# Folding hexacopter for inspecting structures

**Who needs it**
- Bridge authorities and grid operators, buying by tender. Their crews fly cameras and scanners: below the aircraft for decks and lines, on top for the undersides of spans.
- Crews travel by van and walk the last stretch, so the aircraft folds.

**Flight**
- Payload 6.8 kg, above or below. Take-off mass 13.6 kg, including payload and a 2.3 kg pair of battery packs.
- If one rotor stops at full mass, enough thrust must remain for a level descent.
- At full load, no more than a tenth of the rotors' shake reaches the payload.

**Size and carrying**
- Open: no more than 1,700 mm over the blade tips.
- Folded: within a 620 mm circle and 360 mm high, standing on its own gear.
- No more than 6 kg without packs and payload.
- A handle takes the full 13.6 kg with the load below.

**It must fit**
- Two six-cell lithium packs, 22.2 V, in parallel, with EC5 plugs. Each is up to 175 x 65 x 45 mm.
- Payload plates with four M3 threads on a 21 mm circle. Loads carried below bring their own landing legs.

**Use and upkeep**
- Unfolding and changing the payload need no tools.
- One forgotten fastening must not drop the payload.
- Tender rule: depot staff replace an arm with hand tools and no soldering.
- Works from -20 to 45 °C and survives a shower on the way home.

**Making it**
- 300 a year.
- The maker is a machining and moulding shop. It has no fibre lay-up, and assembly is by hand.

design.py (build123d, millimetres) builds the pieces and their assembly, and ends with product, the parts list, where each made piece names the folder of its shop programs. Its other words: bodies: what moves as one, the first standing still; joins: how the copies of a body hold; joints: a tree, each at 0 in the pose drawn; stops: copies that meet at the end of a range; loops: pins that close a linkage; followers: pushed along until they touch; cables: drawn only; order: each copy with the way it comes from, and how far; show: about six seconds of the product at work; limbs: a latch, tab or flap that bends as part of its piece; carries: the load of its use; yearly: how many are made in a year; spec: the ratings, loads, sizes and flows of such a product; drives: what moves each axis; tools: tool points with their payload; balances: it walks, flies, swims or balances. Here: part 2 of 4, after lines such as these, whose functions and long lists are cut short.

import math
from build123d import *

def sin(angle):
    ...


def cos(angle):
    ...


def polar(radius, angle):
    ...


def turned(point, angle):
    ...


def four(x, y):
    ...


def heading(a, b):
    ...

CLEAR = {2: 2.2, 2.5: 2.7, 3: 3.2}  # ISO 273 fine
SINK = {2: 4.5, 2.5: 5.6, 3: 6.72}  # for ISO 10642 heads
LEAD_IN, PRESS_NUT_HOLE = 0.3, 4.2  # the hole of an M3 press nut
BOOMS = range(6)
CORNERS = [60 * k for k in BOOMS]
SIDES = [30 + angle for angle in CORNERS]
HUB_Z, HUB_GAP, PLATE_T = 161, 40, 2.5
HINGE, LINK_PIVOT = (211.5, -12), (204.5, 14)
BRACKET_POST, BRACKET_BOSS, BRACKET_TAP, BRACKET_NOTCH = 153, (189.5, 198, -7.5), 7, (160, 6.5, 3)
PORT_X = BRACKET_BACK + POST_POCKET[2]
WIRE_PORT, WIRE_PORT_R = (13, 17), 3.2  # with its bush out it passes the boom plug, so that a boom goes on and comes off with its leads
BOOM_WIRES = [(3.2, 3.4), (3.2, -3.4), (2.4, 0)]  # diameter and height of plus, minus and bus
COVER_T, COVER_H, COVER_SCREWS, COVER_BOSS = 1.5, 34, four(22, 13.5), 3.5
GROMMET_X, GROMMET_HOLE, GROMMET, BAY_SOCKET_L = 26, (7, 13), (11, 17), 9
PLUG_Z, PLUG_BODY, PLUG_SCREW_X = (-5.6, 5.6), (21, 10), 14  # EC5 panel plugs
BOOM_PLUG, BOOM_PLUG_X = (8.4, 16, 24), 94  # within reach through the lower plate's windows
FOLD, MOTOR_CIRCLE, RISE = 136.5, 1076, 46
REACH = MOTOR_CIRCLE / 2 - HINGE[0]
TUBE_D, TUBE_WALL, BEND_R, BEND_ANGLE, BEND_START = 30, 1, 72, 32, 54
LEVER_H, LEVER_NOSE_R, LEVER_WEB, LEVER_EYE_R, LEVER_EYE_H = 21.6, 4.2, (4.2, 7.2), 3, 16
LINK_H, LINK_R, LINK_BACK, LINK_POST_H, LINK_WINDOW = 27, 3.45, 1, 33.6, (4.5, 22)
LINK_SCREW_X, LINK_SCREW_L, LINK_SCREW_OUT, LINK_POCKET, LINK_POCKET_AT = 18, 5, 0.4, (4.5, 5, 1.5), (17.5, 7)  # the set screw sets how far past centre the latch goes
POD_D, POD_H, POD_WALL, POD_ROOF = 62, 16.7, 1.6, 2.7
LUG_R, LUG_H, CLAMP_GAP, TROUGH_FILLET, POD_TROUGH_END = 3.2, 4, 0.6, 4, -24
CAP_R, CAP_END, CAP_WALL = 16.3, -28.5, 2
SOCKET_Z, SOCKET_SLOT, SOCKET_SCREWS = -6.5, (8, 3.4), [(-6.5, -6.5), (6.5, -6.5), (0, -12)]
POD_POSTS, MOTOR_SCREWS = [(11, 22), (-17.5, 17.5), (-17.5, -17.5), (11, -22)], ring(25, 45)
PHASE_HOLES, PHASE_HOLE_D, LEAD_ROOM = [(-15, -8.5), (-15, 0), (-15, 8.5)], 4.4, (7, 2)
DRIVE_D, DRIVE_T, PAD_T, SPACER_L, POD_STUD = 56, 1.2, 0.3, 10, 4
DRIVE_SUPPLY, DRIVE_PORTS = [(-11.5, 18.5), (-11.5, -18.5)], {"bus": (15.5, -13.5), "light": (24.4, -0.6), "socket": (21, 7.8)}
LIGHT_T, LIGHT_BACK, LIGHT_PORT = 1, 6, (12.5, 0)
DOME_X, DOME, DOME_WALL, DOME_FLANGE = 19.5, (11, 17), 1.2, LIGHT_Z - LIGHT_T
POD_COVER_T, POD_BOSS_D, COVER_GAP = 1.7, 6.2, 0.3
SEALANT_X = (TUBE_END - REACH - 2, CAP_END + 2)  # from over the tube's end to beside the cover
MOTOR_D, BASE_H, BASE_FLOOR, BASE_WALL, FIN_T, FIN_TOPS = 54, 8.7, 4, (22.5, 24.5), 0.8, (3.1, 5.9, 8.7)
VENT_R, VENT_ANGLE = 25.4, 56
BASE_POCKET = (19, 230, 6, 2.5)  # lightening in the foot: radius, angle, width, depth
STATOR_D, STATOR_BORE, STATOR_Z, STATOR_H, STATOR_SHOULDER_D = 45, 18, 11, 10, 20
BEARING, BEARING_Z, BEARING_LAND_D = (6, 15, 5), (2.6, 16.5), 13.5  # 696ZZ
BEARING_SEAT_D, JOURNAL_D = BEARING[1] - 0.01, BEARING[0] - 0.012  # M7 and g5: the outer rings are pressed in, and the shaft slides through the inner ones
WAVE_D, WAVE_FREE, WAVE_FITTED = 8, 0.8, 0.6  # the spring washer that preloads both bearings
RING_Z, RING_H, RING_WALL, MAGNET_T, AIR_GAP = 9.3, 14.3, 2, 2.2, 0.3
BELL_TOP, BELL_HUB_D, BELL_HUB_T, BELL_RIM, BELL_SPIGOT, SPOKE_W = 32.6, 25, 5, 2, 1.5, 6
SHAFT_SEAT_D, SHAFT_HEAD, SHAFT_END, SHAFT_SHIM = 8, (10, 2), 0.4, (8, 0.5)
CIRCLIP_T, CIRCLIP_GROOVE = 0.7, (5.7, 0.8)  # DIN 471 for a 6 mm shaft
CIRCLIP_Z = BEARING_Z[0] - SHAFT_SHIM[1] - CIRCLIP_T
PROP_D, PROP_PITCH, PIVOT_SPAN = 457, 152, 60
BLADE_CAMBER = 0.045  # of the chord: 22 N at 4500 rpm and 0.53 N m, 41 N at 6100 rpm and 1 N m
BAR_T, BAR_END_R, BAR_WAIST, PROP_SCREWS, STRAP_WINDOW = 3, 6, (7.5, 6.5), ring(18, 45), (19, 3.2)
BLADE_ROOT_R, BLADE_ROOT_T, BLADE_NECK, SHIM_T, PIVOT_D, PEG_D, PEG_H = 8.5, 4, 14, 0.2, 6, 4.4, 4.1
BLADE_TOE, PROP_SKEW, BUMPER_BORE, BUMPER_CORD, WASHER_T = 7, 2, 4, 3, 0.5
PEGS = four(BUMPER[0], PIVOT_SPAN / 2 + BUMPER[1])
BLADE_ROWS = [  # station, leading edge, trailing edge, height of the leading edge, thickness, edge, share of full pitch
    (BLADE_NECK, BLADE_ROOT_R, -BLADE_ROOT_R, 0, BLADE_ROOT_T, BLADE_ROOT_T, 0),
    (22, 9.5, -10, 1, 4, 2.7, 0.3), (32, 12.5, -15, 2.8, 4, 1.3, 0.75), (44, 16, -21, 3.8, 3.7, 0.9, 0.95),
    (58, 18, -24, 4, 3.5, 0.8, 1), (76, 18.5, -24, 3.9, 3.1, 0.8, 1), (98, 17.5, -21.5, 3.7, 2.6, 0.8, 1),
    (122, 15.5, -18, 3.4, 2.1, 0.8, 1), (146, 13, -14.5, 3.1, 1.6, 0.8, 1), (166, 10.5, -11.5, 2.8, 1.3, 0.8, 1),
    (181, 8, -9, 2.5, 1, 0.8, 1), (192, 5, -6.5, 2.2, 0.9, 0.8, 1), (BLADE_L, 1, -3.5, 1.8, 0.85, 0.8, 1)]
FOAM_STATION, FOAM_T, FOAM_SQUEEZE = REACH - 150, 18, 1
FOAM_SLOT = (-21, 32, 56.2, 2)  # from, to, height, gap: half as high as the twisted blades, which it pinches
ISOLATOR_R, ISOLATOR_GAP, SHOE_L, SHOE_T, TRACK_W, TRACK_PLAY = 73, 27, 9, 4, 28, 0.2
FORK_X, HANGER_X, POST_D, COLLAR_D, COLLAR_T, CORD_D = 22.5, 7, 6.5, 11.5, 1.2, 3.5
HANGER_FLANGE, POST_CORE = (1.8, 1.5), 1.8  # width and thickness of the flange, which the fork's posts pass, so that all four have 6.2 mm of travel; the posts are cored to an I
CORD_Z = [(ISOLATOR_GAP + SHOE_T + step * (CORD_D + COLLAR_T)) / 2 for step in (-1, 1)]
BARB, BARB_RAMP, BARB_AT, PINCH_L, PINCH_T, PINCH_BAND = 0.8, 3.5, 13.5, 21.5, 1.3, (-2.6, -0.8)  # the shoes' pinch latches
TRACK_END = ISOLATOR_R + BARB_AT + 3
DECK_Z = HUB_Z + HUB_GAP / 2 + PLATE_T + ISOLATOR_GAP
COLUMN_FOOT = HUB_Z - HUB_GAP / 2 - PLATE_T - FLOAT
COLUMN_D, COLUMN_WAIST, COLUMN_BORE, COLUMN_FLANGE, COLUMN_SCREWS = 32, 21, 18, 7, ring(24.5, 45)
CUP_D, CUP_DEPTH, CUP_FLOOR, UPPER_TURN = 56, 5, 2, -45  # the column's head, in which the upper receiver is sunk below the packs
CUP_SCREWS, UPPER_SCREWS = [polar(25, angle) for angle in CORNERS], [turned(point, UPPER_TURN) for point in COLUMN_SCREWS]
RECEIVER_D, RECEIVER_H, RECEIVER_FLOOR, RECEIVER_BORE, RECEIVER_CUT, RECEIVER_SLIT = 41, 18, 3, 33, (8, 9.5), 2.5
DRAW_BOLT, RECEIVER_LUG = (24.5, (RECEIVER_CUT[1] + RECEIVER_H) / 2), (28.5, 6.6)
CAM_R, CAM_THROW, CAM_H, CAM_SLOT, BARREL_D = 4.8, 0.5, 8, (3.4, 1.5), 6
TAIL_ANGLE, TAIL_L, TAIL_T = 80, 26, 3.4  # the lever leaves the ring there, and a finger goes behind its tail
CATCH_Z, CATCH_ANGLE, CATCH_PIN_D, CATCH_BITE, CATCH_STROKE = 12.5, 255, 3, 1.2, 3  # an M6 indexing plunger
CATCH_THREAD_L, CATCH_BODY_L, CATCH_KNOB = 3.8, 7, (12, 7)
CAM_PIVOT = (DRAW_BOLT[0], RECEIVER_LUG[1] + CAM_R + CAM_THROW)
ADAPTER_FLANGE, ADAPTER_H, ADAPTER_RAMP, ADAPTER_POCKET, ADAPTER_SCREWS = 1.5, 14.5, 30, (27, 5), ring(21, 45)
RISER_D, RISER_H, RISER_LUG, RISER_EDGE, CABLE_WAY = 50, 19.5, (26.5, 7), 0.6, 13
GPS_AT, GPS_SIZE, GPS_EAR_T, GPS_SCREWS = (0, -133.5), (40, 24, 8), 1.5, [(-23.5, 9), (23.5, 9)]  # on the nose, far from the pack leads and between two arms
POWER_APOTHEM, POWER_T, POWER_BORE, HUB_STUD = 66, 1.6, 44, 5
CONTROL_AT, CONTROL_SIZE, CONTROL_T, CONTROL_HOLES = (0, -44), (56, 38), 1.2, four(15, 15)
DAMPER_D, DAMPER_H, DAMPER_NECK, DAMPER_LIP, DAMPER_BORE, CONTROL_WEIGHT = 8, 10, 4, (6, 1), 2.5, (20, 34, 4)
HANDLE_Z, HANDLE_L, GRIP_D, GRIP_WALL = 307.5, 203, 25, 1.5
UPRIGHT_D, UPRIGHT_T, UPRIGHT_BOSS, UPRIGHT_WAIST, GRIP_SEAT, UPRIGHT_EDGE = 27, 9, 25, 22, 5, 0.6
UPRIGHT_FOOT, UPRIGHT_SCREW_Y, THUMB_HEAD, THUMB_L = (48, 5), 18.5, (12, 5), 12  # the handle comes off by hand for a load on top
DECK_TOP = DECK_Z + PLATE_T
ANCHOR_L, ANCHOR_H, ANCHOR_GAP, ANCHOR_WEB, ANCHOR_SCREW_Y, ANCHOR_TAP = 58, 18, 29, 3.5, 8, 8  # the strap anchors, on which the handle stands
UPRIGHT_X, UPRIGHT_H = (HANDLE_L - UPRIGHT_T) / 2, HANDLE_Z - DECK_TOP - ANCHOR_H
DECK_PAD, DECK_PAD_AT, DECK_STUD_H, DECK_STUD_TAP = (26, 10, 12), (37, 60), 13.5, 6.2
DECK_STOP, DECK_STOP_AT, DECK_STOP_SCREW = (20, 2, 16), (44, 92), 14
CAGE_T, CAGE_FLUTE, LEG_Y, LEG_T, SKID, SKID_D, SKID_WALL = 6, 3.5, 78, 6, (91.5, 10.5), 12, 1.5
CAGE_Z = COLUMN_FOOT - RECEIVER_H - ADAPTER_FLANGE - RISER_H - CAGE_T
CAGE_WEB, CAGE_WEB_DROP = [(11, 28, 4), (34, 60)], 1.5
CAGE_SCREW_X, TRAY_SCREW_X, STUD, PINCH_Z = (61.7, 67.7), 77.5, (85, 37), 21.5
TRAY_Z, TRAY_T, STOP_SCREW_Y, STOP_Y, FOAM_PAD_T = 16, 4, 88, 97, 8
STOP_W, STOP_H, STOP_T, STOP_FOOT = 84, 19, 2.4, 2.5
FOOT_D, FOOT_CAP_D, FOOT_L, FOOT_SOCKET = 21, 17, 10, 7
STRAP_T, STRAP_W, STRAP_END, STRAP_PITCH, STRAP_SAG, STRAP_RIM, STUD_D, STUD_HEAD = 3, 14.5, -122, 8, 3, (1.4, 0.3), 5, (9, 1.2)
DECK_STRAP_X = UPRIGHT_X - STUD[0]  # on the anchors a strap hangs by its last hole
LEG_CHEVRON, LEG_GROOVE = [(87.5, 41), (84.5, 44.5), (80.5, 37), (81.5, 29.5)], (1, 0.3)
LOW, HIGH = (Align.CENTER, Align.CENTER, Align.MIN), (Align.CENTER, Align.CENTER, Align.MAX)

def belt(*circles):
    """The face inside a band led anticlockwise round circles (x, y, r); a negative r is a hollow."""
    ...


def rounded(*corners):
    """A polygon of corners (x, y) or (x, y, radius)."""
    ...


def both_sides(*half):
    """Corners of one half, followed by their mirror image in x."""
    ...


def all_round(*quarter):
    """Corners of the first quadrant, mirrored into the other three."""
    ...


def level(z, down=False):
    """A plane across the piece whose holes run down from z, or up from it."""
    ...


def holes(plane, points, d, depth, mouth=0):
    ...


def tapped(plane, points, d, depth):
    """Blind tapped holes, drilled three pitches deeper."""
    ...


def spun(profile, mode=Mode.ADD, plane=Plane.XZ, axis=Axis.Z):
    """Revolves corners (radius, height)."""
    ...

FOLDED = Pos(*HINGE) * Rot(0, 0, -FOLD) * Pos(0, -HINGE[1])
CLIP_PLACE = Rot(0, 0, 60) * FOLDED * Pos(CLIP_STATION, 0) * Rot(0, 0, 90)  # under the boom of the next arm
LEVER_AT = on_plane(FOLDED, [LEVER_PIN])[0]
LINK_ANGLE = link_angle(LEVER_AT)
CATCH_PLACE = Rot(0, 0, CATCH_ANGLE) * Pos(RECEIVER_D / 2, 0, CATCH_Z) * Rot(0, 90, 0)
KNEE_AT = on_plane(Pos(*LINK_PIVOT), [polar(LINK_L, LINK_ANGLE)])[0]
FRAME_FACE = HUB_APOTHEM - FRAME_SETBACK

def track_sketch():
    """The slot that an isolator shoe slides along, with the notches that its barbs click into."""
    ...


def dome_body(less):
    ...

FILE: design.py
def light_outline():
    with BuildSketch() as sketch:
        Circle(POD_D / 2 - POD_WALL - 0.3)
        split(bisect_by=Plane.YZ.offset(LIGHT_BACK))
        fillet([v for v in sketch.vertices() if abs(v.Y) > 1], 2)
    return sketch.sketch


def make_light_dome():
    with BuildPart() as dome:
        add(dome_body(0))
        add(dome_body(DOME_WALL), mode=Mode.SUBTRACT)
        with BuildSketch():  # the flange that lies between cover and light board
            add(light_outline())
            Rectangle(2 * (DOME_X + 1), 2 * POD_POSTS[0][1], mode=Mode.INTERSECT)
            with Locations((DOME_X, 0)):
                Ellipse(DOME[0] - DOME_WALL + 0.2, DOME[1] - DOME_WALL + 0.2, mode=Mode.SUBTRACT)
        extrude(amount=DOME_FLANGE)
        holes(level(DOME_FLANGE), [p for p in POD_POSTS if p[0] > 0], POD_BOSS_D + 0.4, DOME_FLANGE)
    return dome.part


def make_light_board():
    with BuildPart() as board:
        extrude(light_outline(), LIGHT_T)
        holes(level(LIGHT_T), [p for p in POD_POSTS if p[0] > 0], CLEAR[2.5], LIGHT_T)
    return board.part


def make_drive_board():
    with BuildPart() as board:
        Cylinder(DRIVE_D / 2, DRIVE_T, align=LOW)
        holes(level(DRIVE_T), POD_POSTS, CLEAR[2.5], DRIVE_T)
        holes(level(DRIVE_T), PHASE_HOLES, 2.15, DRIVE_T)
        holes(level(DRIVE_T), DRIVE_SUPPLY, 3, DRIVE_T)
    return board.part


PAD_D, PAD_HOLES = DRIVE_D + 0.4, [(*at, 3) for at in POD_POSTS] + [(*at, 4) for at in PHASE_HOLES] + [(*at, 5) for at in DRIVE_SUPPLY]


def make_thermal_pad():
    with BuildPart() as pad:
        Cylinder(PAD_D / 2, PAD_T, align=LOW)
        for x, y, d in PAD_HOLES:
            holes(level(PAD_T), [(x, y)], d, PAD_T)
    return pad.part


TOWER_H = BEARING_Z[1] + BEARING[2]
BASE_OUTSIDE = [(STATOR_BORE / 2 - 0.02 - LEAD_IN, TOWER_H), (STATOR_BORE / 2 - 0.02, TOWER_H - LEAD_IN), (STATOR_BORE / 2 - 0.02, STATOR_Z),
                (STATOR_SHOULDER_D / 2, STATOR_Z), (STATOR_SHOULDER_D / 2, BASE_H), (MOTOR_D / 2, BASE_H), (MOTOR_D / 2, 0)]
BASE_GROOVES = list(zip((0, *FIN_TOPS), (top - FIN_T for top in FIN_TOPS)))


def make_motor_base():
    with BuildPart() as base:
        spun([(0, 0), (0, TOWER_H), *BASE_OUTSIDE])
        for low, high in BASE_GROOVES:  # three cooling rings
            spun([(BASE_WALL[1], low), (MOTOR_D / 2, low), (MOTOR_D / 2, high), (BASE_WALL[1], high)], Mode.SUBTRACT)
        with BuildSketch(level(BASE_FLOOR)):
            Circle(BASE_WALL[0])
            with PolarLocations(0, 4, 45):  # vents, which open the grooves between the rings
                with BuildSketch(mode=Mode.PRIVATE) as vent:
                    SlotArc(CenterArc((0, 0), VENT_R - 3, -VENT_ANGLE / 2, VENT_ANGLE, mode=Mode.PRIVATE), 6)
                add(vent.sketch_local)
            Circle(STATOR_SHOULDER_D / 2, mode=Mode.SUBTRACT)
        extrude(amount=BASE_H, mode=Mode.SUBTRACT)
        radius, angle, width, depth = BASE_POCKET
        with BuildSketch():
            SlotArc(CenterArc((0, 0), radius, -angle / 2, angle, mode=Mode.PRIVATE), width)
        extrude(amount=depth, mode=Mode.SUBTRACT)
        holes(level(TOWER_H), [(0, 0)], BEARING_LAND_D, TOWER_H)
        holes(level(TOWER_H), [(0, 0)], BEARING_SEAT_D, BEARING[2], BEARING_SEAT_D + 2 * LEAD_IN)
        holes(level(0, True), [(0, 0)], BEARING_SEAT_D, BEARING_Z[0] + BEARING[2], BEARING_SEAT_D + 2 * LEAD_IN)
        holes(level(BASE_FLOOR), MOTOR_SCREWS, 3, BASE_FLOOR)
        holes(level(BASE_FLOOR), PHASE_HOLES, PHASE_HOLE_D, BASE_FLOOR)
    return base.part


RING_TOP, RING_BORE = RING_Z + RING_H, MOTOR_D - 2 * RING_WALL
WINDOW_FLOOR = RING_TOP + 0.6
BELL_OUTSIDE = [(BELL_HUB_D / 2, BELL_TOP), (MOTOR_D / 2, RING_TOP + BELL_RIM), (MOTOR_D / 2, RING_TOP), (RING_BORE / 2 - 0.02, RING_TOP),
                (RING_BORE / 2 - 0.02, RING_TOP - BELL_SPIGOT + LEAD_IN), (RING_BORE / 2 - 0.02 - LEAD_IN, RING_TOP - BELL_SPIGOT)]
BELL_INSIDE = [(RING_BORE / 2 - 1.5, RING_TOP - BELL_SPIGOT), (RING_BORE / 2 - 1.5, RING_TOP + 1), (BELL_HUB_D / 2, BELL_TOP - BELL_HUB_T), (SHAFT_SEAT_D / 2, BELL_TOP - BELL_HUB_T)]


def make_bell():
    with BuildPart() as bell:
        spun([(SHAFT_SEAT_D / 2, BELL_TOP), *BELL_OUTSIDE, *BELL_INSIDE])
        with BuildSketch(level(WINDOW_FLOOR)) as windows:
            Circle(MOTOR_D)
            Circle(BELL_HUB_D / 2 + 0.5, mode=Mode.SUBTRACT)
            for angle in (45, -45):
                Rectangle(3 * MOTOR_D, SPOKE_W, rotation=angle, mode=Mode.SUBTRACT)
            fillet([v for v in windows.vertices() if math.hypot(v.X, v.Y) < MOTOR_D / 2], 3.5)
        extrude(amount=BELL_TOP, mode=Mode.SUBTRACT)
        holes(level(BELL_TOP), PROP_SCREWS, 3, BELL_HUB_T)
        holes(level(BELL_TOP), [(0, 0)], SHAFT_SEAT_D, BELL_HUB_T, SHAFT_SEAT_D + 2 * LEAD_IN)
    return bell.part


SHOULDER_Z = TOWER_H + WAVE_FITTED
SHAFT = [(JOURNAL_D / 2 - LEAD_IN, SHAFT_END), (JOURNAL_D / 2, SHAFT_END + LEAD_IN), (JOURNAL_D / 2, SHOULDER_Z),
         (SHAFT_SEAT_D / 2 + 0.015 - LEAD_IN, SHOULDER_Z), (SHAFT_SEAT_D / 2 + 0.015, SHOULDER_Z + 1), (SHAFT_SEAT_D / 2 + 0.015, BELL_TOP),
         (SHAFT_HEAD[0] / 2 - 0.02, BELL_TOP), (SHAFT_HEAD[0] / 2 - 0.02, BELL_TOP + SHAFT_HEAD[1] - LEAD_IN), (SHAFT_HEAD[0] / 2 - 0.02 - LEAD_IN, BELL_TOP + SHAFT_HEAD[1])]


def make_motor_shaft():
    root, top = CIRCLIP_GROOVE[0] / 2, CIRCLIP_Z + CIRCLIP_GROOVE[1]
    with BuildPart() as shaft:
        spun([(0, SHAFT_END), *SHAFT, (0, SHAFT[-1][1])])
        spun([(root, CIRCLIP_Z), (JOURNAL_D, CIRCLIP_Z), (JOURNAL_D, top), (root, top)], Mode.SUBTRACT)
    return shaft.part


# ---------------------------------------------------------------- propeller

PIVOTS = [(0, PIVOT_SPAN / 2), (0, -PIVOT_SPAN / 2)]


def bar_outline():
    x, r = BAR_WAIST
    return belt((x, 0, r), (*PIVOTS[0], BAR_END_R), (-x, 0, r), (*PIVOTS[1], BAR_END_R))


def make_propeller_bar():
    with BuildPart() as bar:
        extrude(bar_outline(), BAR_T)
        with BuildSketch(level(BAR_T)):
            with Locations(*PIVOTS):
                Circle(PIVOT_D / 2)
            with Locations(*PEGS):
                Circle(PEG_D / 2)
        extrude(amount=PEG_H)
        holes(level(BAR_T + PEG_H), PIVOTS + PROP_SCREWS, CLEAR[3], BAR_T + PEG_H)
        holes(level(BAR_T), [(0, 0)], SHAFT_HEAD[0], BAR_T)
    return bar.part


def make_propeller_strap():
    with BuildPart() as strap:
        with BuildSketch():
            add(bar_outline())
            RectangleRounded(STRAP_WINDOW[0], *STRAP_WINDOW, mode=Mode.SUBTRACT)  # the four motor screws pass through it
        extrude(amount=BAR_T)
        holes(level(BAR_T), PIVOTS, CLEAR[3], BAR_T)
    return strap.part


def blade_point(row, along, face):
    """A point of a blade section: along runs from the leading edge (0) to the trailing edge (1); face is 1 above, -1 below, 0 on the camber line."""
    station, lead, trail, height, thick, edge, share = row
    slope = share * PROP_PITCH / (2 * math.pi * (station + PIVOT_SPAN / 2))
    camber = 4 * BLADE_CAMBER * share * (lead - trail) * along * (1 - along)
    belly = math.sin(math.pi * min(max(along, 0), 1) ** 0.65)
    return Vector(station, lead + (trail - lead) * along, height - slope * (lead - trail) * along + camber + face * (edge + (thick - edge) * belly) / 2)


def make_blade_ccw():
    """x runs from the pivot to the tip; the leading edge is on +y."""
    sections = []
    for row in BLADE_ROWS:
        above, below = ([blade_point(row, i / 6, face) for i in range(7)] for face in (1, -1))
        sections.append(Face(Wire([Edge.make_spline(above, parameters=list(range(7))), Edge.make_line(above[-1], below[-1]),
                                   Edge.make_spline(below[::-1], parameters=list(range(7))), Edge.make_line(below[0], above[0])])))
    with BuildPart() as blade:
        loft(sections)
        extrude(belt((0, 0, BLADE_ROOT_R), (BLADE_NECK, -BLADE_ROOT_R, 0), (BLADE_NECK, BLADE_ROOT_R, 0)), BLADE_ROOT_T / 2, both=True)
        holes(level(BLADE_ROOT_T), [(0, 0)], PIVOT_D + 0.2, 2 * BLADE_ROOT_T)
    return blade.part


def make_blade_cw():
    with BuildPart() as blade:
        add(mirror(make_blade_ccw(), Plane.XZ, mode=Mode.PRIVATE))
    return blade.part


def make_blade_protector():
    """Drawn in the plane across the boom, with the tube's axis at the origin."""
    start, end, height, gap = FOAM_SLOT
    with BuildPart() as foam:
        with BuildSketch():
            add(rounded((-26, 4, 2), (27, 4, 2), (41, 66, 10), (-26, 75, 10)))
            Circle(TUBE_D / 2 - FOAM_SQUEEZE, mode=Mode.SUBTRACT)
            with Locations(((start + end) / 2, height)):
                SlotOverall(end - start, gap, -2, mode=Mode.SUBTRACT)
        extrude(amount=FOAM_T / 2, both=True, taper=1)
    return foam.part


# ---------------------------------------------------------------- isolators, mounts and handle

SHOE_LEG = TRACK_W / 2 - TRACK_PLAY


def pinch_band(*plan):
    """Corners (x, z) of the right-hand latch arm, as a solid that lies within the plate's thickness and thins toward its tip."""
    low, high = PINCH_BAND
    draft = PINCH_L * sin(0.55)
    band = Solid.extrude(Plane.ZY.offset(-TRACK_W) * rounded((0, low), (PINCH_L, low + draft), (PINCH_L, high - draft), (0, high)), (-TRACK_W, 0, 0))
    return band & Solid.extrude(Plane.XZ * rounded(*plan), (0, 2 * low, 0))


def isolator_shoe(post_x, cords, *bar):
    """A shoe that slides into a plate's track toward -z and clicks in; y = 0 is the plate's face. Its two posts carry the rings at the heights cords; bar: the corners of one end."""
    leg, lip, inner = SHOE_LEG, -PLATE_T - TRACK_PLAY, SHOE_LEG - PINCH_T
    section = rounded(*both_sides((leg - 1.8, 0), (leg - 1.8, lip - 1.5), (leg + 1.8, lip - 1.5), (leg + 1.8, lip), (leg, lip), (leg, 0), *bar))
    post = [(0, SHOE_T - 1), (POST_D / 2, SHOE_T - 1)]
    for y in [cords[0] - CORD_D / 2 - COLLAR_T, *(z + CORD_D / 2 for z in cords)]:
        post += [(POST_D / 2, y), (COLLAR_D / 2, y + 0.1), (COLLAR_D / 2, y + COLLAR_T - 0.1), (POST_D / 2, y + COLLAR_T)]
    arm = pinch_band((inner, 0), (leg, 0), (leg + 0.1, BARB_AT - BARB_RAMP), (TRACK_W / 2 + BARB, BARB_AT), (leg + 0.1, BARB_AT), (leg, PINCH_L), (inner + 0.2, PINCH_L))
    with BuildPart() as shoe:
        extrude(section, -SHOE_L, taper=0.55)
        extrude(rounded(*both_sides(*bar)), POST_D / 2 + 1, taper=0.55)
        for x in (post_x, -post_x):
            add(Pos(x, 0) * Solid.revolve(rounded(*post, (0, post[-1][1])), 360, Axis.Y))
        for way in (1, -1):
            with BuildSketch(level(way * POST_CORE / 2)):
                with Locations(*[(x, SHOE_T + 0.3) for x in (post_x, -post_x)]):
                    RectangleRounded(POST_CORE, post[-1][1] - SHOE_T - COLLAR_T - 0.6, 0.6, align=(Align.CENTER, Align.MIN))
            extrude(amount=way * COLLAR_D / 2, taper=-1, mode=Mode.SUBTRACT)
        add(arm)
        mirror(arm, Plane.YZ)
    return shoe.part


def make_isolator_fork():
    end = FORK_X + COLLAR_D / 2
    return isolator_shoe(FORK_X, CORD_Z, (end, 0), (end, SHOE_T, 1))


def make_isolator_hanger():
    end = SHOE_LEG + HANGER_FLANGE[0]
    return isolator_shoe(HANGER_X, [ISOLATOR_GAP - z for z in CORD_Z[::-1]], (end, 0), (end, HANGER_FLANGE[1]), (HANGER_X + POST_D / 2 + 1, SHOE_T))


HANDLE_HOLES, ANCHOR_HOLES = four(UPRIGHT_X, UPRIGHT_SCREW_Y), four(UPRIGHT_X, ANCHOR_SCREW_Y)
DECK_STOP_HOLES = four(DECK_STOP_AT[0], DECK_STOP_AT[1] - DECK_STOP_SCREW)


def make_battery_plate():
    """The anchors' ears keep out of the lanes that the isolator cartridges come in by."""
    with BuildPart() as deck:
        with BuildSketch() as plan:
            RegularPolygon(TRACK_END, 6, major_radius=False)
            fillet(plan.vertices(), 40)
            add(rounded(*all_round((HANDLE_L / 2 + 1.5, 26.5, 3), (88, 18))))
            with PolarLocations(0, 6, 30):
                add(track_sketch(), mode=Mode.SUBTRACT)
                add(rounded((30, -6, 3.5), (58, -20, 4), (58, 20, 4), (30, 6, 3.5)), mode=Mode.SUBTRACT)
            with PolarLocations(0, 2):
                add(rounded((56, -6, 3.5), (85, -13, 3.5), (85, 13, 3.5), (56, 6, 3.5)), mode=Mode.SUBTRACT)
            Circle(RECEIVER_D / 2 + 0.5, mode=Mode.SUBTRACT)
            Rectangle(36, CATCH_KNOB[0] + 1.5, UPPER_TURN + CATCH_ANGLE, align=(Align.MIN, Align.CENTER), mode=Mode.SUBTRACT)  # for the safety catch
        extrude(amount=PLATE_T)
        holes(level(PLATE_T), CUP_SCREWS, CLEAR[3], PLATE_T, SINK[3])
        holes(level(PLATE_T), ANCHOR_HOLES + DECK_STOP_HOLES, PRESS_NUT_HOLE, PLATE_T)
    return deck.part


def make_deck_pad():
    return pad(*DECK_PAD)


def make_deck_stop():
    """z runs along the angle from its middle; x is its foot and y its upstand."""
    leg, wall, length = DECK_STOP
    with BuildPart() as stop:
        extrude(rounded((0, 0), (leg, 0), (leg, wall), (wall, wall), (wall, leg), (0, leg)), length / 2, both=True)
        holes(Plane.XZ, [(DECK_STOP_SCREW, 0)], CLEAR[3], wall)
    return stop.part


COLUMN_H, CUP_BORE = DECK_Z - COLUMN_FOOT, RECEIVER_D + 0.2
CUP_Z = COLUMN_H - CUP_DEPTH


def make_column():
    r, waist, bore, cup = COLUMN_D / 2, COLUMN_WAIST / 2, COLUMN_BORE / 2, CUP_D / 2
    with BuildPart() as column:
        spun([(bore, 0), (r, 0), (r, COLUMN_FLANGE), (waist, COLUMN_FLANGE), (waist, CUP_Z - COLUMN_FLANGE), (r, CUP_Z - COLUMN_FLANGE),
              (r, CUP_Z - CUP_FLOOR), (cup, CUP_Z - CUP_FLOOR), (cup, COLUMN_H), (bore, COLUMN_H)])
        holes(level(COLUMN_H), [(0, 0)], CUP_BORE, CUP_DEPTH, CUP_BORE + 2 * LEAD_IN)
        holes(level(COLUMN_FLANGE), COLUMN_SCREWS, 3, COLUMN_FLANGE)
        holes(level(CUP_Z), UPPER_SCREWS, 3, COLUMN_FLANGE)
        holes(level(COLUMN_H), CUP_SCREWS, 3, CUP_DEPTH + CUP_FLOOR)
    return column.part


def make_receiver():
    """z = 0 is the face on the column; the mouth is a split ring."""
    reach, half = RECEIVER_LUG
    with BuildPart() as receiver:
        Cylinder(RECEIVER_D / 2, RECEIVER_H, align=LOW)
        with BuildSketch(level(RECEIVER_CUT[1])):
            add(rounded((0, -half), (reach, -half, 1), (reach, half, 1), (0, half)))
        extrude(amount=RECEIVER_H - RECEIVER_CUT[1])
        holes(level(RECEIVER_H), [(0, 0)], RECEIVER_BORE, RECEIVER_H - RECEIVER_FLOOR, RECEIVER_BORE + 1)
        with Locations((0, 0, RECEIVER_CUT[0])):
            Box(RECEIVER_D, RECEIVER_D + 2, RECEIVER_CUT[1] - RECEIVER_CUT[0], align=(Align.MIN, Align.CENTER, Align.MIN), mode=Mode.SUBTRACT)
            Box(RECEIVER_D, RECEIVER_SLIT, RECEIVER_H, align=(Align.MIN, Align.CENTER, Align.MIN), mode=Mode.SUBTRACT)
        holes(level(RECEIVER_FLOOR), [(0, 0)], COLUMN_BORE - 2, RECEIVER_FLOOR)
        holes(level(RECEIVER_FLOOR), COLUMN_SCREWS, CLEAR[3], RECEIVER_FLOOR, SINK[3])
        holes(Plane.XZ.offset(half), [DRAW_BOLT], CLEAR[3], 2 * half)  # turning the draw bolt in the barrel nut sets the grip, and a thin nut in the slit locks it
        holes(Plane(CATCH_PLACE), [(0, 0)], 6, CATCH_THREAD_L + 2)
    return receiver.part


def make_release_lever():
    """Drawn shut, round the receiver's axis; the eccentric is a little past its highest point."""
    x, y = CAM_PIVOT
    dx, dy = polar(CAM_THROW, -82)
    inner = RECEIVER_D / 2 + 0.03
    tip, hollow = turned((inner + TAIL_T / 2, TAIL_L), TAIL_ANGLE), polar(0.8, TAIL_ANGLE - 90)
    with BuildPart() as lever:
        extrude(belt((x + dx, y + dy, CAM_R), (0, 0, inner + TAIL_T), (*tip, TAIL_T / 2), (*hollow, -inner)), CAM_H / 2, both=True)
        with Locations((x, y + CAM_SLOT[1])):  # the draw bolt's slot, whose floor stops the open lever
            Box(30, 20, CAM_SLOT[0], align=(Align.CENTER, Align.MAX, Align.CENTER), mode=Mode.SUBTRACT)
        holes(level(CAM_H / 2), [CAM_PIVOT], BARREL_D + 0.05, CAM_H)
    return lever.part


BARREL = [(BARREL_D / 2 - LEAD_IN, -CAM_H / 2), (BARREL_D / 2, LEAD_IN - CAM_H / 2), (BARREL_D / 2, CAM_H / 2 - LEAD_IN), (BARREL_D / 2 - LEAD_IN, CAM_H / 2)]


def make_barrel_nut():
    with BuildPart() as barrel:
        spun([(0, -CAM_H / 2), *BARREL, (0, CAM_H / 2)])
        holes(Plane.XZ.offset(BARREL_D), [(0, 0)], 3, 2 * BARREL_D)
    return barrel.part


SPIGOT_R, ADAPTER_TOP = RECEIVER_BORE / 2 - 0.03, ADAPTER_FLANGE + ADAPTER_H
ADAPTER_GROOVE = (ADAPTER_FLANGE + RECEIVER_H - CATCH_Z, CATCH_PIN_D + 0.4, CATCH_BITE + 0.3)  # middle, width, depth
ADAPTER_OUTSIDE = [(SPIGOT_R - ADAPTER_GROOVE[2], ADAPTER_TOP), (SPIGOT_R, ADAPTER_TOP - ADAPTER_GROOVE[2] * cos(ADAPTER_RAMP) / sin(ADAPTER_RAMP)),  # the ramp lifts the catch
                   (SPIGOT_R, ADAPTER_FLANGE), (RECEIVER_D / 2, ADAPTER_FLANGE), (RECEIVER_D / 2, 0)]


def make_adapter():
    middle, width, depth = ADAPTER_GROOVE
    with BuildPart() as adapter:
        spun([(0, 0), (0, ADAPTER_TOP), *ADAPTER_OUTSIDE])
        spun([(SPIGOT_R - depth, middle - width / 2), (SPIGOT_R, middle - width / 2), (SPIGOT_R, middle + width / 2), (SPIGOT_R - depth, middle + width / 2)], Mode.SUBTRACT)
        holes(level(ADAPTER_TOP), [(0, 0)], ADAPTER_POCKET[0], ADAPTER_TOP - ADAPTER_POCKET[1])
        holes(level(ADAPTER_TOP), [(0, 0)], CABLE_WAY, ADAPTER_TOP)
        holes(level(ADAPTER_POCKET[1]), ADAPTER_SCREWS, CLEAR[3], ADAPTER_POCKET[1])
    return adapter.part


def upright_outline():
    half, shoulder, waist = UPRIGHT_FOOT[0] / 2, UPRIGHT_FOOT[1] - UPRIGHT_H, UPRIGHT_WAIST / 2
    with BuildSketch() as sketch:
        add(belt((0, 0, UPRIGHT_D / 2), (-waist, shoulder, 0), (waist, shoulder, 0)))
        add(rounded(*both_sides((half, -UPRIGHT_H), (half, shoulder))))
        fillet([v for v in sketch.vertices() if abs(abs(v.X) - waist) < 0.01], 3.2)
    return sketch.sketch


def make_strap_anchor():
    """x runs along it, y up from the battery plate; it is the same either way round."""
    half, inner = ANCHOR_L / 2, ANCHOR_GAP / 2
    with BuildPart() as anchor:
        extrude(rounded(*both_sides((half, 0), (half, ANCHOR_H), (inner, ANCHOR_H), (inner, ANCHOR_WEB, 3.2))), UPRIGHT_T / 2, both=True)
        holes(Plane.XZ, [(ANCHOR_SCREW_Y, 0), (-ANCHOR_SCREW_Y, 0)], CLEAR[3], ANCHOR_WEB + 1)
        tapped(Plane((0, ANCHOR_H, 0), (1, 0, 0), (0, 1, 0)), [(UPRIGHT_SCREW_Y, 0), (-UPRIGHT_SCREW_Y, 0)], 3, ANCHOR_TAP)
        for way in (1, -1):
            tapped(Plane((way * half, DECK_STUD_H, 0), z_dir=(way, 0, 0)), [(0, 0)], 3, DECK_STUD_TAP)
    return anchor.part


def make_handle_upright():
    """z runs along the grip from the outer face, y up."""
    with BuildPart() as upright:
        extrude(upright_outline(), UPRIGHT_T)
        chamfer(upright.faces().sort_by(Axis.Z)[0].edges(), UPRIGHT_EDGE)
        with BuildSketch(level(UPRIGHT_T).rotated((0, 0, 90))):
            Circle(UPRIGHT_D / 2)
        extrude(amount=UPRIGHT_BOSS - UPRIGHT_T)
        with BuildSketch(level(1.6)):
            add(belt((0, 1.5 - UPRIGHT_D, 10.5), (0, 13 - UPRIGHT_H, 9.2)))
        extrude(amount=UPRIGHT_T, mode=Mode.SUBTRACT)
        holes(level(UPRIGHT_BOSS), [(0, 0)], GRIP_D + 0.1, UPRIGHT_BOSS - GRIP_SEAT)
        holes(Plane.XZ.offset(UPRIGHT_H), [(x, UPRIGHT_T / 2) for x in (UPRIGHT_SCREW_Y, -UPRIGHT_SCREW_Y)], CLEAR[3], UPRIGHT_FOOT[1] + 1)
    return upright.part


def plain_tube(d, wall, length):
    with BuildPart() as tube:
        Cylinder(d / 2, length)
        Cylinder(d / 2 - wall, length, mode=Mode.SUBTRACT)
    return tube.part


GRIP_L, SKID_L = HANDLE_L - 2 * GRIP_SEAT, 2 * (LEG_Y + LEG_T / 2 + FOOT_SOCKET)


def make_handle_grip():
    return plain_tube(GRIP_D, GRIP_WALL, GRIP_L)


# ---------------------------------------------------------------- battery cage

def make_riser():
    reach, half = RISER_LUG
    with BuildPart() as riser:
        with BuildSketch():
            Circle(RISER_D / 2)
            RectangleRounded(2 * reach, 2 * half, 1)
        extrude(amount=RISER_H)
        chamfer(riser.faces().sort_by(Axis.Z)[-1].edges(), RISER_EDGE)
        with BuildSketch():
            Circle(RISER_D / 2 - 2)
            Circle(ADAPTER_POCKET[0] / 2 + 0.5, mode=Mode.SUBTRACT)
        extrude(amount=RISER_H - 2, mode=Mode.SUBTRACT)
        holes(level(RISER_H), [(0, 0)], CABLE_WAY, RISER_H)
        holes(level(RISER_H), ADAPTER_SCREWS, CLEAR[3], RISER_H)
    return riser.part


CAGE_HOLES = [p for x in CAGE_SCREW_X for p in four(x, LEG_Y)]

def make_cage_top():
    edge = LEG_Y + LEG_T / 2
    with BuildPart() as top:
        with BuildSketch():
            add(rounded(*all_round((58, 56, 10), (71.5, 70, 4), (71.5, edge, 1), (59, edge, 6), (0, 23, 58))))
            for way in (1, -1):
                add(rounded((way * 28, -21, 5), (way * 53, -54, 3.5), (way * 53, 54, 3.5), (way * 28, 21, 5)), mode=Mode.SUBTRACT)
            Circle(CABLE_WAY / 2, mode=Mode.SUBTRACT)
        extrude(amount=CAGE_T)
        with BuildSketch(level(CAGE_T)):  # a flute along each arm
            for start, end in zip(four(22, 30), four(58, 70)):
                add(belt((*start, 4), (*end, 3.2)))
        extrude(amount=-CAGE_FLUTE, mode=Mode.SUBTRACT)
        with BuildSketch(level(CAGE_T)):  # the web between two arms lies lower, before and behind the riser
            with PolarLocations(0, 2):
                add(rounded(*both_sides(*CAGE_WEB)))
        extrude(amount=-CAGE_WEB_DROP, mode=Mode.SUBTRACT)
        holes(level(CAGE_T), ADAPTER_SCREWS, 3, CAGE_T)
        holes(level(CAGE_T), CAGE_HOLES, CLEAR[2.5], CAGE_T, SINK[2.5])
    return top.part


LEG_SLIT, LEG_LUG, TIE_HOLE, TRAY_TOP = (92.5, 94.5), 97, (86, 28), TRAY_Z + TRAY_T


def make_cage_leg():
    """Drawn in the plane of the cage's end, with y up from the floor."""
    x, y = SKID
    with BuildPart() as leg:
        with BuildSketch():
            add(rounded((59, CAGE_Z), (59, CAGE_Z - 4.5), (71.5, CAGE_Z - 4.5, 2), (80.5, 27.5, 2), (74, 27.5), (74, TRAY_TOP), (82.5, TRAY_TOP, 1.6), (82.5, y),
                        (LEG_LUG, y), (LEG_LUG, 25, 1), (LEG_SLIT[0] - 1.2, 25), (79, CAGE_Z + CAGE_T, 5), (73.2, CAGE_Z + CAGE_T), (73.2, CAGE_Z, 1.6)))
            with Locations(SKID):
                Circle(9)
                Circle(SKID_D / 2, mode=Mode.SUBTRACT)
            add(rounded((LEG_SLIT[0], y), (LEG_SLIT[1], y), (LEG_SLIT[1], 26), (LEG_SLIT[0], 26)), mode=Mode.SUBTRACT)
        extrude(amount=LEG_T / 2, both=True)
        with BuildSketch(level(LEG_T / 2 - LEG_GROOVE[1]), level(-LEG_T / 2)):  # the chevron on both faces
            for start, end in zip(LEG_CHEVRON, LEG_CHEVRON[1:]):
                add(belt((*start, LEG_GROOVE[0] / 2), (*end, LEG_GROOVE[0] / 2)))
        extrude(amount=LEG_GROOVE[1], mode=Mode.SUBTRACT)
        holes(level(LEG_T / 2), [STUD], 3, LEG_T)
        holes(level(LEG_T / 2), [TIE_HOLE], 4, LEG_T)
        holes(Plane((0, CAGE_Z, 0), (1, 0, 0), (0, 1, 0)), [(at, 0) for at in CAGE_SCREW_X], 2.5, 4.5)
        holes(Plane.XZ.offset(-TRAY_TOP), [(TRAY_SCREW_X, 0)], 2.5, 7.5)
        holes(Plane.YZ.offset(LEG_LUG), [(PINCH_Z, 0)], CLEAR[2.5], LEG_LUG - LEG_SLIT[1])
        tapped(Plane.YZ.offset(LEG_SLIT[0]), [(PINCH_Z, 0)], 2.5, 6.4)
    return leg.part


STOP_HOLES = [(0, STOP_SCREW_Y), (0, -STOP_SCREW_Y)]


def make_tray():
    with BuildPart() as tray:
        with BuildSketch():
            add(rounded(*all_round((74, 66, 6), (80.7, 72, 2), (80.7, 82, 2), (73, 82, 6), (STOP_W / 2 + 1, STOP_Y + 3, 4))))
            for sx, sy in four(1, 1):
                add(rounded((sx * 7, sy * 80, 2), (sx * 66, sy * 80, 2), (sx * 41, sy * 95, 3), (sx * 7, sy * 95, 2)), mode=Mode.SUBTRACT)
            for way in (1, -1):
                add(rounded((0, way * 7, 4), (58, way * 70, 3), (-58, way * 70, 3)), mode=Mode.SUBTRACT)
                add(rounded((way * 7, 0, 4), (way * 68, -66, 3), (way * 68, 66, 3)), mode=Mode.SUBTRACT)
        extrude(amount=TRAY_T)
        holes(level(TRAY_T), four(TRAY_SCREW_X, LEG_Y), CLEAR[2.5], TRAY_T)
        holes(level(TRAY_T), STOP_HOLES, 3, TRAY_T)
    return tray.part


LONG_PAD, SHORT_PAD, PAD_Y, SHORT_PAD_AT = (134, 9), (62, 8), 75, (33, 36)


def pad(length, width, thickness):
    with BuildPart() as cushion:
        with BuildSketch():
            RectangleRounded(length, width, 1)
        extrude(amount=thickness)
    return cushion.part


def make_long_pad():
    return pad(*LONG_PAD, FOAM_PAD_T)


def make_short_pad():
    return pad(*SHORT_PAD, FOAM_PAD_T)


def stop_arches():
    """The stop stands on its foot and its two ends."""
    half = STOP_W / 2
    return [Solid.extrude(Plane.XZ.offset(-5) * rounded((way * 7.5, 0), (way * (half - 7), 0), (way * (half - 7.5), 1.2), (way * 8, 1.2)), (0, -10, 0)) for way in (1, -1)]


def make_battery_stop():
    """y = 0 is the middle of the two tabs; the foot reaches in under the pack."""
    half, reach = STOP_W / 2, STOP_Y - STOP_SCREW_Y
    with BuildPart() as stop:
        with BuildSketch():
            Rectangle(STOP_W, STOP_T + 0.4)
            with Locations(*[(x, STOP_T / 2) for x in (-half + 5.5, -8.5, 8.5, half - 5.5)]):  # edge ribs
                Rectangle(1.6, 2.4)
        extrude(amount=STOP_H + 1, taper=1)
        extrude(Plane.XZ * rounded(*both_sides((4, 0), (half, 0), (half - 5, STOP_H, 3), (8, STOP_H, 3), (4, STOP_FOOT))), 5, both=True, mode=Mode.INTERSECT)
        extrude(rounded(*both_sides((7, -reach - 4, 3), (7, 0))), STOP_FOOT)
        add(stop_arches(), mode=Mode.SUBTRACT)
        holes(level(STOP_FOOT), [(0, -reach)], CLEAR[3], STOP_FOOT)
    return stop.part


def make_battery_strap():
    """z = 0 is the middle of its two tabs; the band between them lies flat on the pack."""
    x, r, band = STUD[0], STRAP_W / 2, STUD[0] - 11
    with BuildPart() as strap:
        with BuildSketch() as tabs:
            add(belt((STRAP_END + r, 0, r), (-band - 4, 0, r)))
            add(belt((x, 0, r), (band, 0, 2)))
        extrude(amount=STRAP_T / 2, both=True)
        rim, depth = STRAP_RIM
        with BuildSketch(level(STRAP_T / 2 - depth), level(-STRAP_T / 2)):  # a rim stands round each tab
            add(belt((STRAP_END + r, 0, r - rim), (-x + 3.5, 0, r - rim)))
            with Locations((x, 0)):
                Circle(r - rim)
        extrude(amount=depth, mode=Mode.SUBTRACT)
        with BuildSketch():
            with BuildLine():
                ThreePointArc((-band, 1.2), (0, 1.2 - STRAP_SAG), (band, 1.2))
                ThreePointArc((-band, -1.2), (0, -1.2 - STRAP_SAG), (band, -1.2))
                Line((-band, 1.2), (-band, -1.2))
                Line((band, 1.2), (band, -1.2))
            make_face()
        waist = extrude(amount=r, both=True, mode=Mode.PRIVATE)
        add(waist & Solid.extrude(Plane.XZ.offset(-10) * rounded(*all_round((band, STRAP_T / 2), (band - 14, r - 0.5, 20))), (0, -20, 0)))
        holes(level(STRAP_T), [(x, 0), *((-x - STRAP_PITCH * i, 0) for i in range(4))], STUD_D, 2 * STRAP_T)
    return strap.part


STUD_L = STRAP_T + 0.4
STUD_OUTSIDE = [(STUD_D / 2, 0), (STUD_D / 2, STUD_L), (STUD_HEAD[0] / 2, STUD_L), (STUD_HEAD[0] / 2, STUD_L + STUD_HEAD[1])]


def make_strap_stud():
    with BuildPart() as stud:
        spun([(CLEAR[3] / 2, 0), *STUD_OUTSIDE, (CLEAR[3] / 2, STUD_L + STUD_HEAD[1])])
    return stud.part


def make_skid_tube():
    return plain_tube(SKID_D, SKID_WALL, SKID_L)


def make_foot():
    with BuildPart() as foot:
        spun([(SKID_D / 2, 0), (FOOT_D / 2, 0), (FOOT_D / 2 - 0.1, FOOT_L / 2, 1.5), (FOOT_CAP_D / 2, FOOT_L / 2), (FOOT_CAP_D / 2 - 0.1, FOOT_L, 1.5),
              (0, FOOT_L), (0, FOOT_SOCKET), (SKID_D / 2, FOOT_SOCKET)])
    return foot.part


# ---------------------------------------------------------------- bought parts

HEADS = {"ISO4762": {2.5: (4.5, 2.5), 3: (5.5, 3)}, "ISO7380": {2.5: (4.7, 1.4), 3: (5.7, 1.65)}, "ISO10642": {2: (4.48, 1.24), 2.5: (5.6, 1.55), 3: (6.72, 1.86)},
         "ISO7045": {2: (4, 1.6)}, "TAPPING": {2.2: (4.2, 1.8)}}


def make_screw(standard, d, length):
    across, high = HEADS[standard][d]
    head = {"ISO4762": [(d / 2, 0), (across / 2, 0), (across / 2, high), (0, high)], "ISO10642": [(d / 2, -high), (across / 2, 0), (0, 0)]}.get(
        standard, [(d / 2, 0), (across / 2, 0), (across / 2, 0.3), (across / 4, high), (0, high)])
    with BuildPart() as screw:
        spun([(0, -length), (d / 2, -length), *head])
        with BuildSketch(level(head[-1][1])):
            RegularPolygon(d * 0.36, 6)
        extrude(amount=-high / 2, mode=Mode.SUBTRACT)
    return screw.part


def make_nut(d, flats, height):
    with BuildPart() as nut:
        with BuildSketch():
            RegularPolygon(flats / 2, 6, major_radius=False)
            Circle(d / 2, mode=Mode.SUBTRACT)
        extrude(amount=height)
    return nut.part


def make_sleeve(bore, *steps):
    """Washers, bearing rings, bushes and press nuts: steps are (diameter, from, to)."""
    with BuildPart() as sleeve:
        for d, start, end in steps:
            with Locations((0, 0, start)):
                Cylinder(d / 2, end - start, align=LOW)
        if bore:
            Cylinder(bore / 2, 100, mode=Mode.SUBTRACT)
    return sleeve.part


def make_bearing_rings():
    """The row of balls, drawn as one ring with the inner race, runs in the outer race's groove"""
    bore, outside, width = BEARING
    balls = lambda play: Pos(0, 0, width / 2) * Solid.make_torus((bore + outside) / 4 - 0.6, 0.6 + play)
    return make_sleeve(bore, (8.9, 0, width)) + balls(0), make_sleeve(9.3, (outside, 0, width)) - balls(0.02)


def make_spacer(stud):
    with BuildPart() as spacer:
        with BuildSketch():
            RegularPolygon(2, 6, major_radius=False)
        extrude(amount=SPACER_L)
        Cylinder(1.25, SPACER_L + stud, align=LOW)
        holes(level(0, True), [(0, 0)], 2.5, 6)
    return spacer.part


def make_damper():
    """z = 0 is the power board's face; each neck is pulled through its board."""
    neck, lip, belly, bore, top = DAMPER_NECK / 2 + 0.02, DAMPER_LIP[0] / 2, DAMPER_D / 2, DAMPER_BORE / 2, DAMPER_H + CONTROL_T
    low, high = -POWER_T - DAMPER_LIP[1], top + DAMPER_LIP[1]
    with BuildPart() as damper:
        spun([(bore, low), (neck, low), (lip, -POWER_T), (neck, -POWER_T), (neck, 0), (lip, 0), (belly + 0.1, DAMPER_H / 2, 6), (lip, DAMPER_H), (neck, DAMPER_H),
              (neck, top), (lip, top), (neck, high), (bore, high), (bore, DAMPER_H - 1), (belly - 0.5, DAMPER_H / 2, 2), (bore, 1)])
    return damper.part


def make_stator():
    with BuildPart() as stator:
        with BuildSketch(level(STATOR_Z)):
            Circle(12.5)
            with PolarLocations(0, 24):
                add(rounded((12, -0.8), (21.2, -0.8), (21.6, -2.2), (STATOR_D / 2 - 0.11, -2.2), (STATOR_D / 2 - 0.11, 2.2), (21.6, 2.2), (21.2, 0.8), (12, 0.8)))
            Circle(STATOR_BORE / 2, mode=Mode.SUBTRACT)
        extrude(amount=STATOR_H)
        with BuildSketch(level(STATOR_Z - 2.5)):  # coils
            with PolarLocations(0, 24):
                add(rounded((13, -1.5), (21, -2.5), (21, 2.5), (13, 1.5)))
        extrude(amount=STATOR_H + 5)
    return stator.part


def make_magnet_ring():
    with BuildPart() as rotor:
        add(make_sleeve(RING_BORE, (MOTOR_D, RING_Z, RING_TOP)))
        with BuildSketch(level(STATOR_Z - 0.5)):
            with PolarLocations(STATOR_D / 2 + AIR_GAP, 28):
                Rectangle(MAGNET_T + 0.2, 4.2, align=(Align.MIN, Align.CENTER))
        extrude(amount=STATOR_H + 1)
    return rotor.part


def make_bumper():
    with BuildPart() as bumper:
        Torus((BUMPER_BORE + BUMPER_CORD) / 2, BUMPER_CORD / 2)
    return bumper.part


def make_isolator_ring():
    """An O-ring as it sits, stretched round a post of the fork and one of the hanger."""
    with BuildSketch() as loop:
        SlotCenterToCenter(FORK_X - HANGER_X, POST_D + CORD_D)
    with BuildPart() as cord:
        with BuildSketch(Plane.YZ):
            with Locations(((POST_D + CORD_D) / 2, 0)):
                Circle(CORD_D / 2 - 0.02)
        sweep(path=loop.wire())
    return cord.part


def make_grommet(crown=1, lip=0.6, squeeze=0.04):
    """z = 0 is the cover's outer face; the status light has a plain foot and a higher lens."""
    with BuildPart() as grommet:
        with BuildSketch():
            SlotOverall(GROMMET[1], GROMMET[0], 90)
        extrude(amount=crown)
        with BuildSketch():
            SlotOverall(GROMMET_HOLE[1] + squeeze, GROMMET_HOLE[0] + squeeze, 90)
        extrude(amount=-COVER_T - 1.5)
        if lip:
            with BuildSketch(level(-COVER_T)):
                SlotOverall(GROMMET_HOLE[1] + 2 * lip, GROMMET_HOLE[0] + 2 * lip, 90)
            extrude(amount=-1.5, taper=20)
        with BuildSketch(level(crown)):
            SlotOverall(GROMMET_HOLE[1] - 1, GROMMET_HOLE[0] - 1, 90)
        extrude(amount=-0.8, mode=Mode.SUBTRACT)
    return grommet.part


def make_wire_bush():
    """z = 0 is the floor of the pocket in the bracket's back; it grips the boom's wires ahead of their loop at the hinge."""
    with BuildPart() as bush:
        for lip, start, length in ((0.2, 0, BRACKET_POST - PORT_X), (1, 0, -1.5), (0.7, BRACKET_POST - PORT_X, 1)):
            with BuildSketch(level(start)):
                RectangleRounded(WIRE_PORT[0] + 2 * lip, WIRE_PORT[1] + 2 * lip, WIRE_PORT_R + lip)
                for d, y in BOOM_WIRES:
                    with Locations((0, y)):
                        Circle(d / 2, mode=Mode.SUBTRACT)
            extrude(amount=length)
    return bush.part


def make_boom_plug():
    """Both halves as one, mated along z"""
    width, height, length = BOOM_PLUG
    with BuildPart() as plug:
        with BuildSketch():
            add(rounded(*both_sides((width / 2, -height / 2, 0.5), (width / 2, height / 2 - 2.5), (width / 2 - 2.5, height / 2))))  # the cut corners key it
        extrude(amount=length)
    return plug.part


def make_sealant():
    """The bead that shuts the clamp's slit beyond the tube's end, and the gap between cap and cover; z = 0 is the pod's face."""
    start, end = SEALANT_X
    with BuildSketch() as cover_plan:
        Circle(POD_D / 2)
        split(bisect_by=Plane.YZ.offset(CAP_END + COVER_GAP))
    with BuildPart() as bead:
        with BuildSketch():
            with Locations((start, 0)):
                Rectangle(end - start, 2 * CAP_R, align=(Align.MIN, Align.CENTER))
                Rectangle(CAP_END - start, TUBE_D, align=(Align.MIN, Align.CENTER), mode=Mode.SUBTRACT)
            add(cover_plan.sketch, mode=Mode.SUBTRACT)
        extrude(amount=-CLAMP_GAP)
    return bead.part


def make_circlip():
    with BuildPart() as circlip:
        with BuildSketch():
            with Locations((-0.3, 0)):
                Circle(CIRCLIP_GROOVE[0] / 2 + 1)
            with Locations((4.2, 1.3), (4.2, -1.3)):
                Circle(1.2)
                Circle(0.58, mode=Mode.SUBTRACT)
            Circle(CIRCLIP_GROOVE[0] / 2, mode=Mode.SUBTRACT)
            Rectangle(6, 0.8, align=(Align.MIN, Align.CENTER), mode=Mode.SUBTRACT)
        extrude(amount=CIRCLIP_T)
    return circlip.part


def make_pack_plug():
    """z = 0 is the flange's face against the inside of the cover."""
    with BuildPart() as plug:
        with BuildSketch(level(-12)):
            RectangleRounded(*PLUG_BODY, 2)
        extrude(amount=19)
        with BuildSketch():
            RectangleRounded(2 * PLUG_SCREW_X + 6, PLUG_BODY[1], 2)
        extrude(amount=-4)
        with BuildSketch(level(7)):
            RectangleRounded(PLUG_BODY[0] - 2, PLUG_BODY[1] - 2, 1.5)
            with Locations((5.5, 0), (-5.5, 0)):
                Circle(2.25, mode=Mode.SUBTRACT)
        extrude(amount=-10, mode=Mode.SUBTRACT)
        holes(level(0), [(PLUG_SCREW_X, 0), (-PLUG_SCREW_X, 0)], 2.5, 4)
    return plug.part


def make_light_socket():
    """z = 0 is the end face of the clamp cap."""
    with BuildPart() as socket:
        with BuildSketch():
            SlotOverall(17, 5)
        extrude(amount=0.8)
        with BuildSketch(level(-CAP_WALL)):
            SlotOverall(SOCKET_SLOT[0] - 0.2, SOCKET_SLOT[1] - 0.2)
        extrude(amount=CAP_WALL + 2)
        with Locations((0, 0, 2)):
            Box(5, 1.8, 3, align=HIGH, mode=Mode.SUBTRACT)
        holes(level(1), [(x, 0) for x, _ in SOCKET_SCREWS[:2]], CLEAR[2], 1)
    return socket.part


def make_catch_body():
    """The fixed half of the plunger; z = 0 is its shoulder. The spring inside is left out"""
    with BuildPart() as body:
        with BuildSketch():
            RegularPolygon(3.5, 6, major_radius=False, rotation=30)
        extrude(amount=CATCH_BODY_L)
        Cylinder(3, CATCH_THREAD_L, align=HIGH)
        Cylinder(CATCH_PIN_D / 2 + 0.03, 4 * CATCH_BODY_L, mode=Mode.SUBTRACT)
        holes(level(CATCH_STROKE + 1), [(0, 0)], CATCH_PIN_D + 2.1, CATCH_STROKE + 1.1)
    return body.part


def make_catch_pin():
    """The plunger's pin with its knob; its collar ends the stroke."""
    r, tip, knob, top = CATCH_PIN_D / 2, SPIGOT_R - CATCH_BITE - RECEIVER_D / 2, CATCH_KNOB[0] / 2, CATCH_BODY_L + CATCH_KNOB[1]
    with BuildPart() as pin:
        spun([(0, tip), (r, tip, 0.4), (r, 0), (r + 1, 0), (r + 1, 1), (r, 1), (r, CATCH_BODY_L), (knob - 2, CATCH_BODY_L), (knob - 2, top - 4), (knob, top - 2.5), (knob, top, 1), (0, top)])
    return pin.part


def make_thumb_screw():
    with BuildPart() as screw:
        spun([(0, -THUMB_L), (1.5, -THUMB_L), (1.5, 0), (3, 0), (3, THUMB_HEAD[1]), (THUMB_HEAD[0] / 2, THUMB_HEAD[1]), (THUMB_HEAD[0] / 2, THUMB_HEAD[1] + 2.5, 0.5), (0, THUMB_HEAD[1] + 2.5)])
    return screw.part


def make_set_screw(length):
    """M3; z = 0 is its top."""
    with BuildPart() as screw:
        spun([(0, -length), (1.15, -length), (1.5, 0.35 - length), (1.5, 0), (0, 0)])
        with BuildSketch():
            RegularPolygon(0.75, 6, major_radius=False)
        extrude(amount=-1.2, mode=Mode.SUBTRACT)
    return screw.part


def make_gps():
    with BuildPart() as gps:
        with BuildSketch():
            add(belt(*[(x, y, 2.5) for x, y in GPS_SCREWS]))
        extrude(amount=GPS_EAR_T)
        with BuildSketch():
            RectangleRounded(*GPS_SIZE[:2], 3)
        extrude(amount=GPS_SIZE[2], taper=3)
        holes(level(GPS_EAR_T), GPS_SCREWS, CLEAR[2.5], GPS_EAR_T)
    return gps.part


def make_bay_socket():
    """A panel socket that snaps into a grommet's hole; z = 0 is the cover's outer face."""
    with BuildPart() as socket:
        with BuildSketch():
            SlotOverall(GROMMET[1], GROMMET[0], 90)
        extrude(amount=1)
        with BuildSketch():
            SlotOverall(GROMMET_HOLE[1] - 0.1, GROMMET_HOLE[0] - 0.1, 90)
        extrude(amount=-BAY_SOCKET_L)
        with BuildSketch(Plane.XZ):  # barbs
            for way in (1, -1):
                add(rounded((way * 3, -COVER_T), (way * (GROMMET_HOLE[0] / 2 + 0.4), -COVER_T), (way * 3, -COVER_T - 3)))
        extrude(amount=1.5, both=True)
        with BuildSketch(level(1)):
            SlotOverall(8.4, 2.8, 90)
        extrude(amount=-6, mode=Mode.SUBTRACT)
    return socket.part


def make_module(*size):
    with BuildPart() as module:
        with BuildSketch():
            RectangleRounded(*size[:2], 2)
        extrude(amount=-size[2])
    return module.part


# ---------------------------------------------------------------- where everything stands

UPSIDE_DOWN = Rot(180, 0, 0)
TOP = HUB_GAP / 2 + PLATE_T
corner = [Pos(0, 0, HUB_Z) * Rot(0, 0, angle) for angle in CORNERS]
side = [Pos(0, 0, HUB_Z) * Rot(0, 0, angle) * Plane.YZ.offset(FRAME_FACE).location for angle in SIDES]  # z out, y up
REAR, RADIO_BAY, RECEIVER_BAY = 1, 5, 3
boom = [at * FOLDED for at in corner]
lever = [at * Pos(*LEVER_AT) * Rot(0, 0, heading(LEVER_AT, KNEE_AT)) for at in corner]
link = [at * Pos(*LINK_PIVOT) * Rot(0, 0, LINK_ANGLE) for at in corner]
tab = [at * Plane.XZ.offset(LEVER_WEB[1]).location for at in lever]
clip = [at * Pos(0, 0, TOP) * CLIP_PLACE for at in corner]
pod = [at * Pos(REACH, 0, RISE) for at in boom]
cap_end = [at * Plane.YZ.offset(CAP_END).location for at in pod]
motor = [at * Pos(0, 0, POD_H) for at in pod]
SPIN = [-1 if k % 2 == 0 else 1 for k in BOOMS]  # seen from above, 1 is anticlockwise
bar = [at * Pos(0, 0, BELL_TOP) * Rot(0, 0, -spin * PROP_SKEW) for at, spin in zip(motor, SPIN)]
blade = [[at * Pos(x, y, BAR_T + SHIM_T + BLADE_ROOT_T / 2) * Rot(0, 0, 180 + math.copysign(BLADE_TOE, y)) for x, y in PIVOTS] for at in bar]
foam = [at * Pos(FOAM_STATION, 0, RISE) * Plane((0, 0, 0), (0, spin, 0), (spin, 0, 0)).location for at, spin in zip(boom, SPIN)]
isolator = [Pos(0, 0, HUB_Z + TOP) * Rot(0, 0, angle) * Plane.YZ.offset(ISOLATOR_R).location for angle in SIDES]
mount = [Pos(0, 0, COLUMN_FOOT) * UPSIDE_DOWN, Pos(0, 0, COLUMN_FOOT + CUP_Z) * Rot(0, 0, UPPER_TURN)]
upright = [Rot(0, 0, angle) * Pos(-HANDLE_L / 2, 0, HANDLE_Z) * Plane.YZ.location for angle in (0, 180)]
leg = [Pos(0, y) * Rot(0, 0, 0 if x > 0 else 180) * Plane.XZ.location for x, y in four(1, LEG_Y)]
stud = [Pos(x, y, STUD[1]) * Rot(math.copysign(90, y), 0, 0) for x, y in four(STUD[0], LEG_Y - LEG_T / 2)]
stud += [Pos(x, y, DECK_TOP + DECK_STUD_H) * Rot(math.copysign(90, -y), 0, 0) for x, y in four(UPRIGHT_X, ANCHOR_L / 2)]
band = [Pos(x, way_y * y, z) * Plane.XZ.location for x, y, z in ((0, LEG_Y - LEG_T / 2 - STUD_L / 2, STUD[1]), (DECK_STRAP_X, (ANCHOR_L + STUD_L) / 2, DECK_TOP + DECK_STUD_H))
        for way_y in (1, -1)]
deck_stop = [Plane((x, y, DECK_TOP), (0, -y, 0), (-y, 0, 0)).location for x, y in four(*DECK_STOP_AT)]
link_screw = [at * Pos(LINK_SCREW_X, LINK_SCREW_L - LINK_R - LINK_SCREW_OUT) * Rot(-90, 0, 0) for at in link]
FLOOR_Z = HUB_Z - HUB_GAP / 2
POWER_Z = FLOOR_Z + SPACER_L
CONTROL_Z = POWER_Z + POWER_T + DAMPER_H
STRAP_Z = BAR_T + 2 * SHIM_T + BLADE_ROOT_T
ADAPTER_Z = CAGE_Z + CAGE_T + RISER_H


def spots(places, points, z=0, turn=Rot(0, 0, 0)):
    return [at * Pos(x, y, z) * turn for at in places for x, y in points]


def xyz(place, *point):
    return [round(v, 3) for v in (place * Pos(*point)).position]


def way(place, *direction):
    return [round(v, 5) for v in ((place * Pos(*direction)).position - place.position).normalized()]
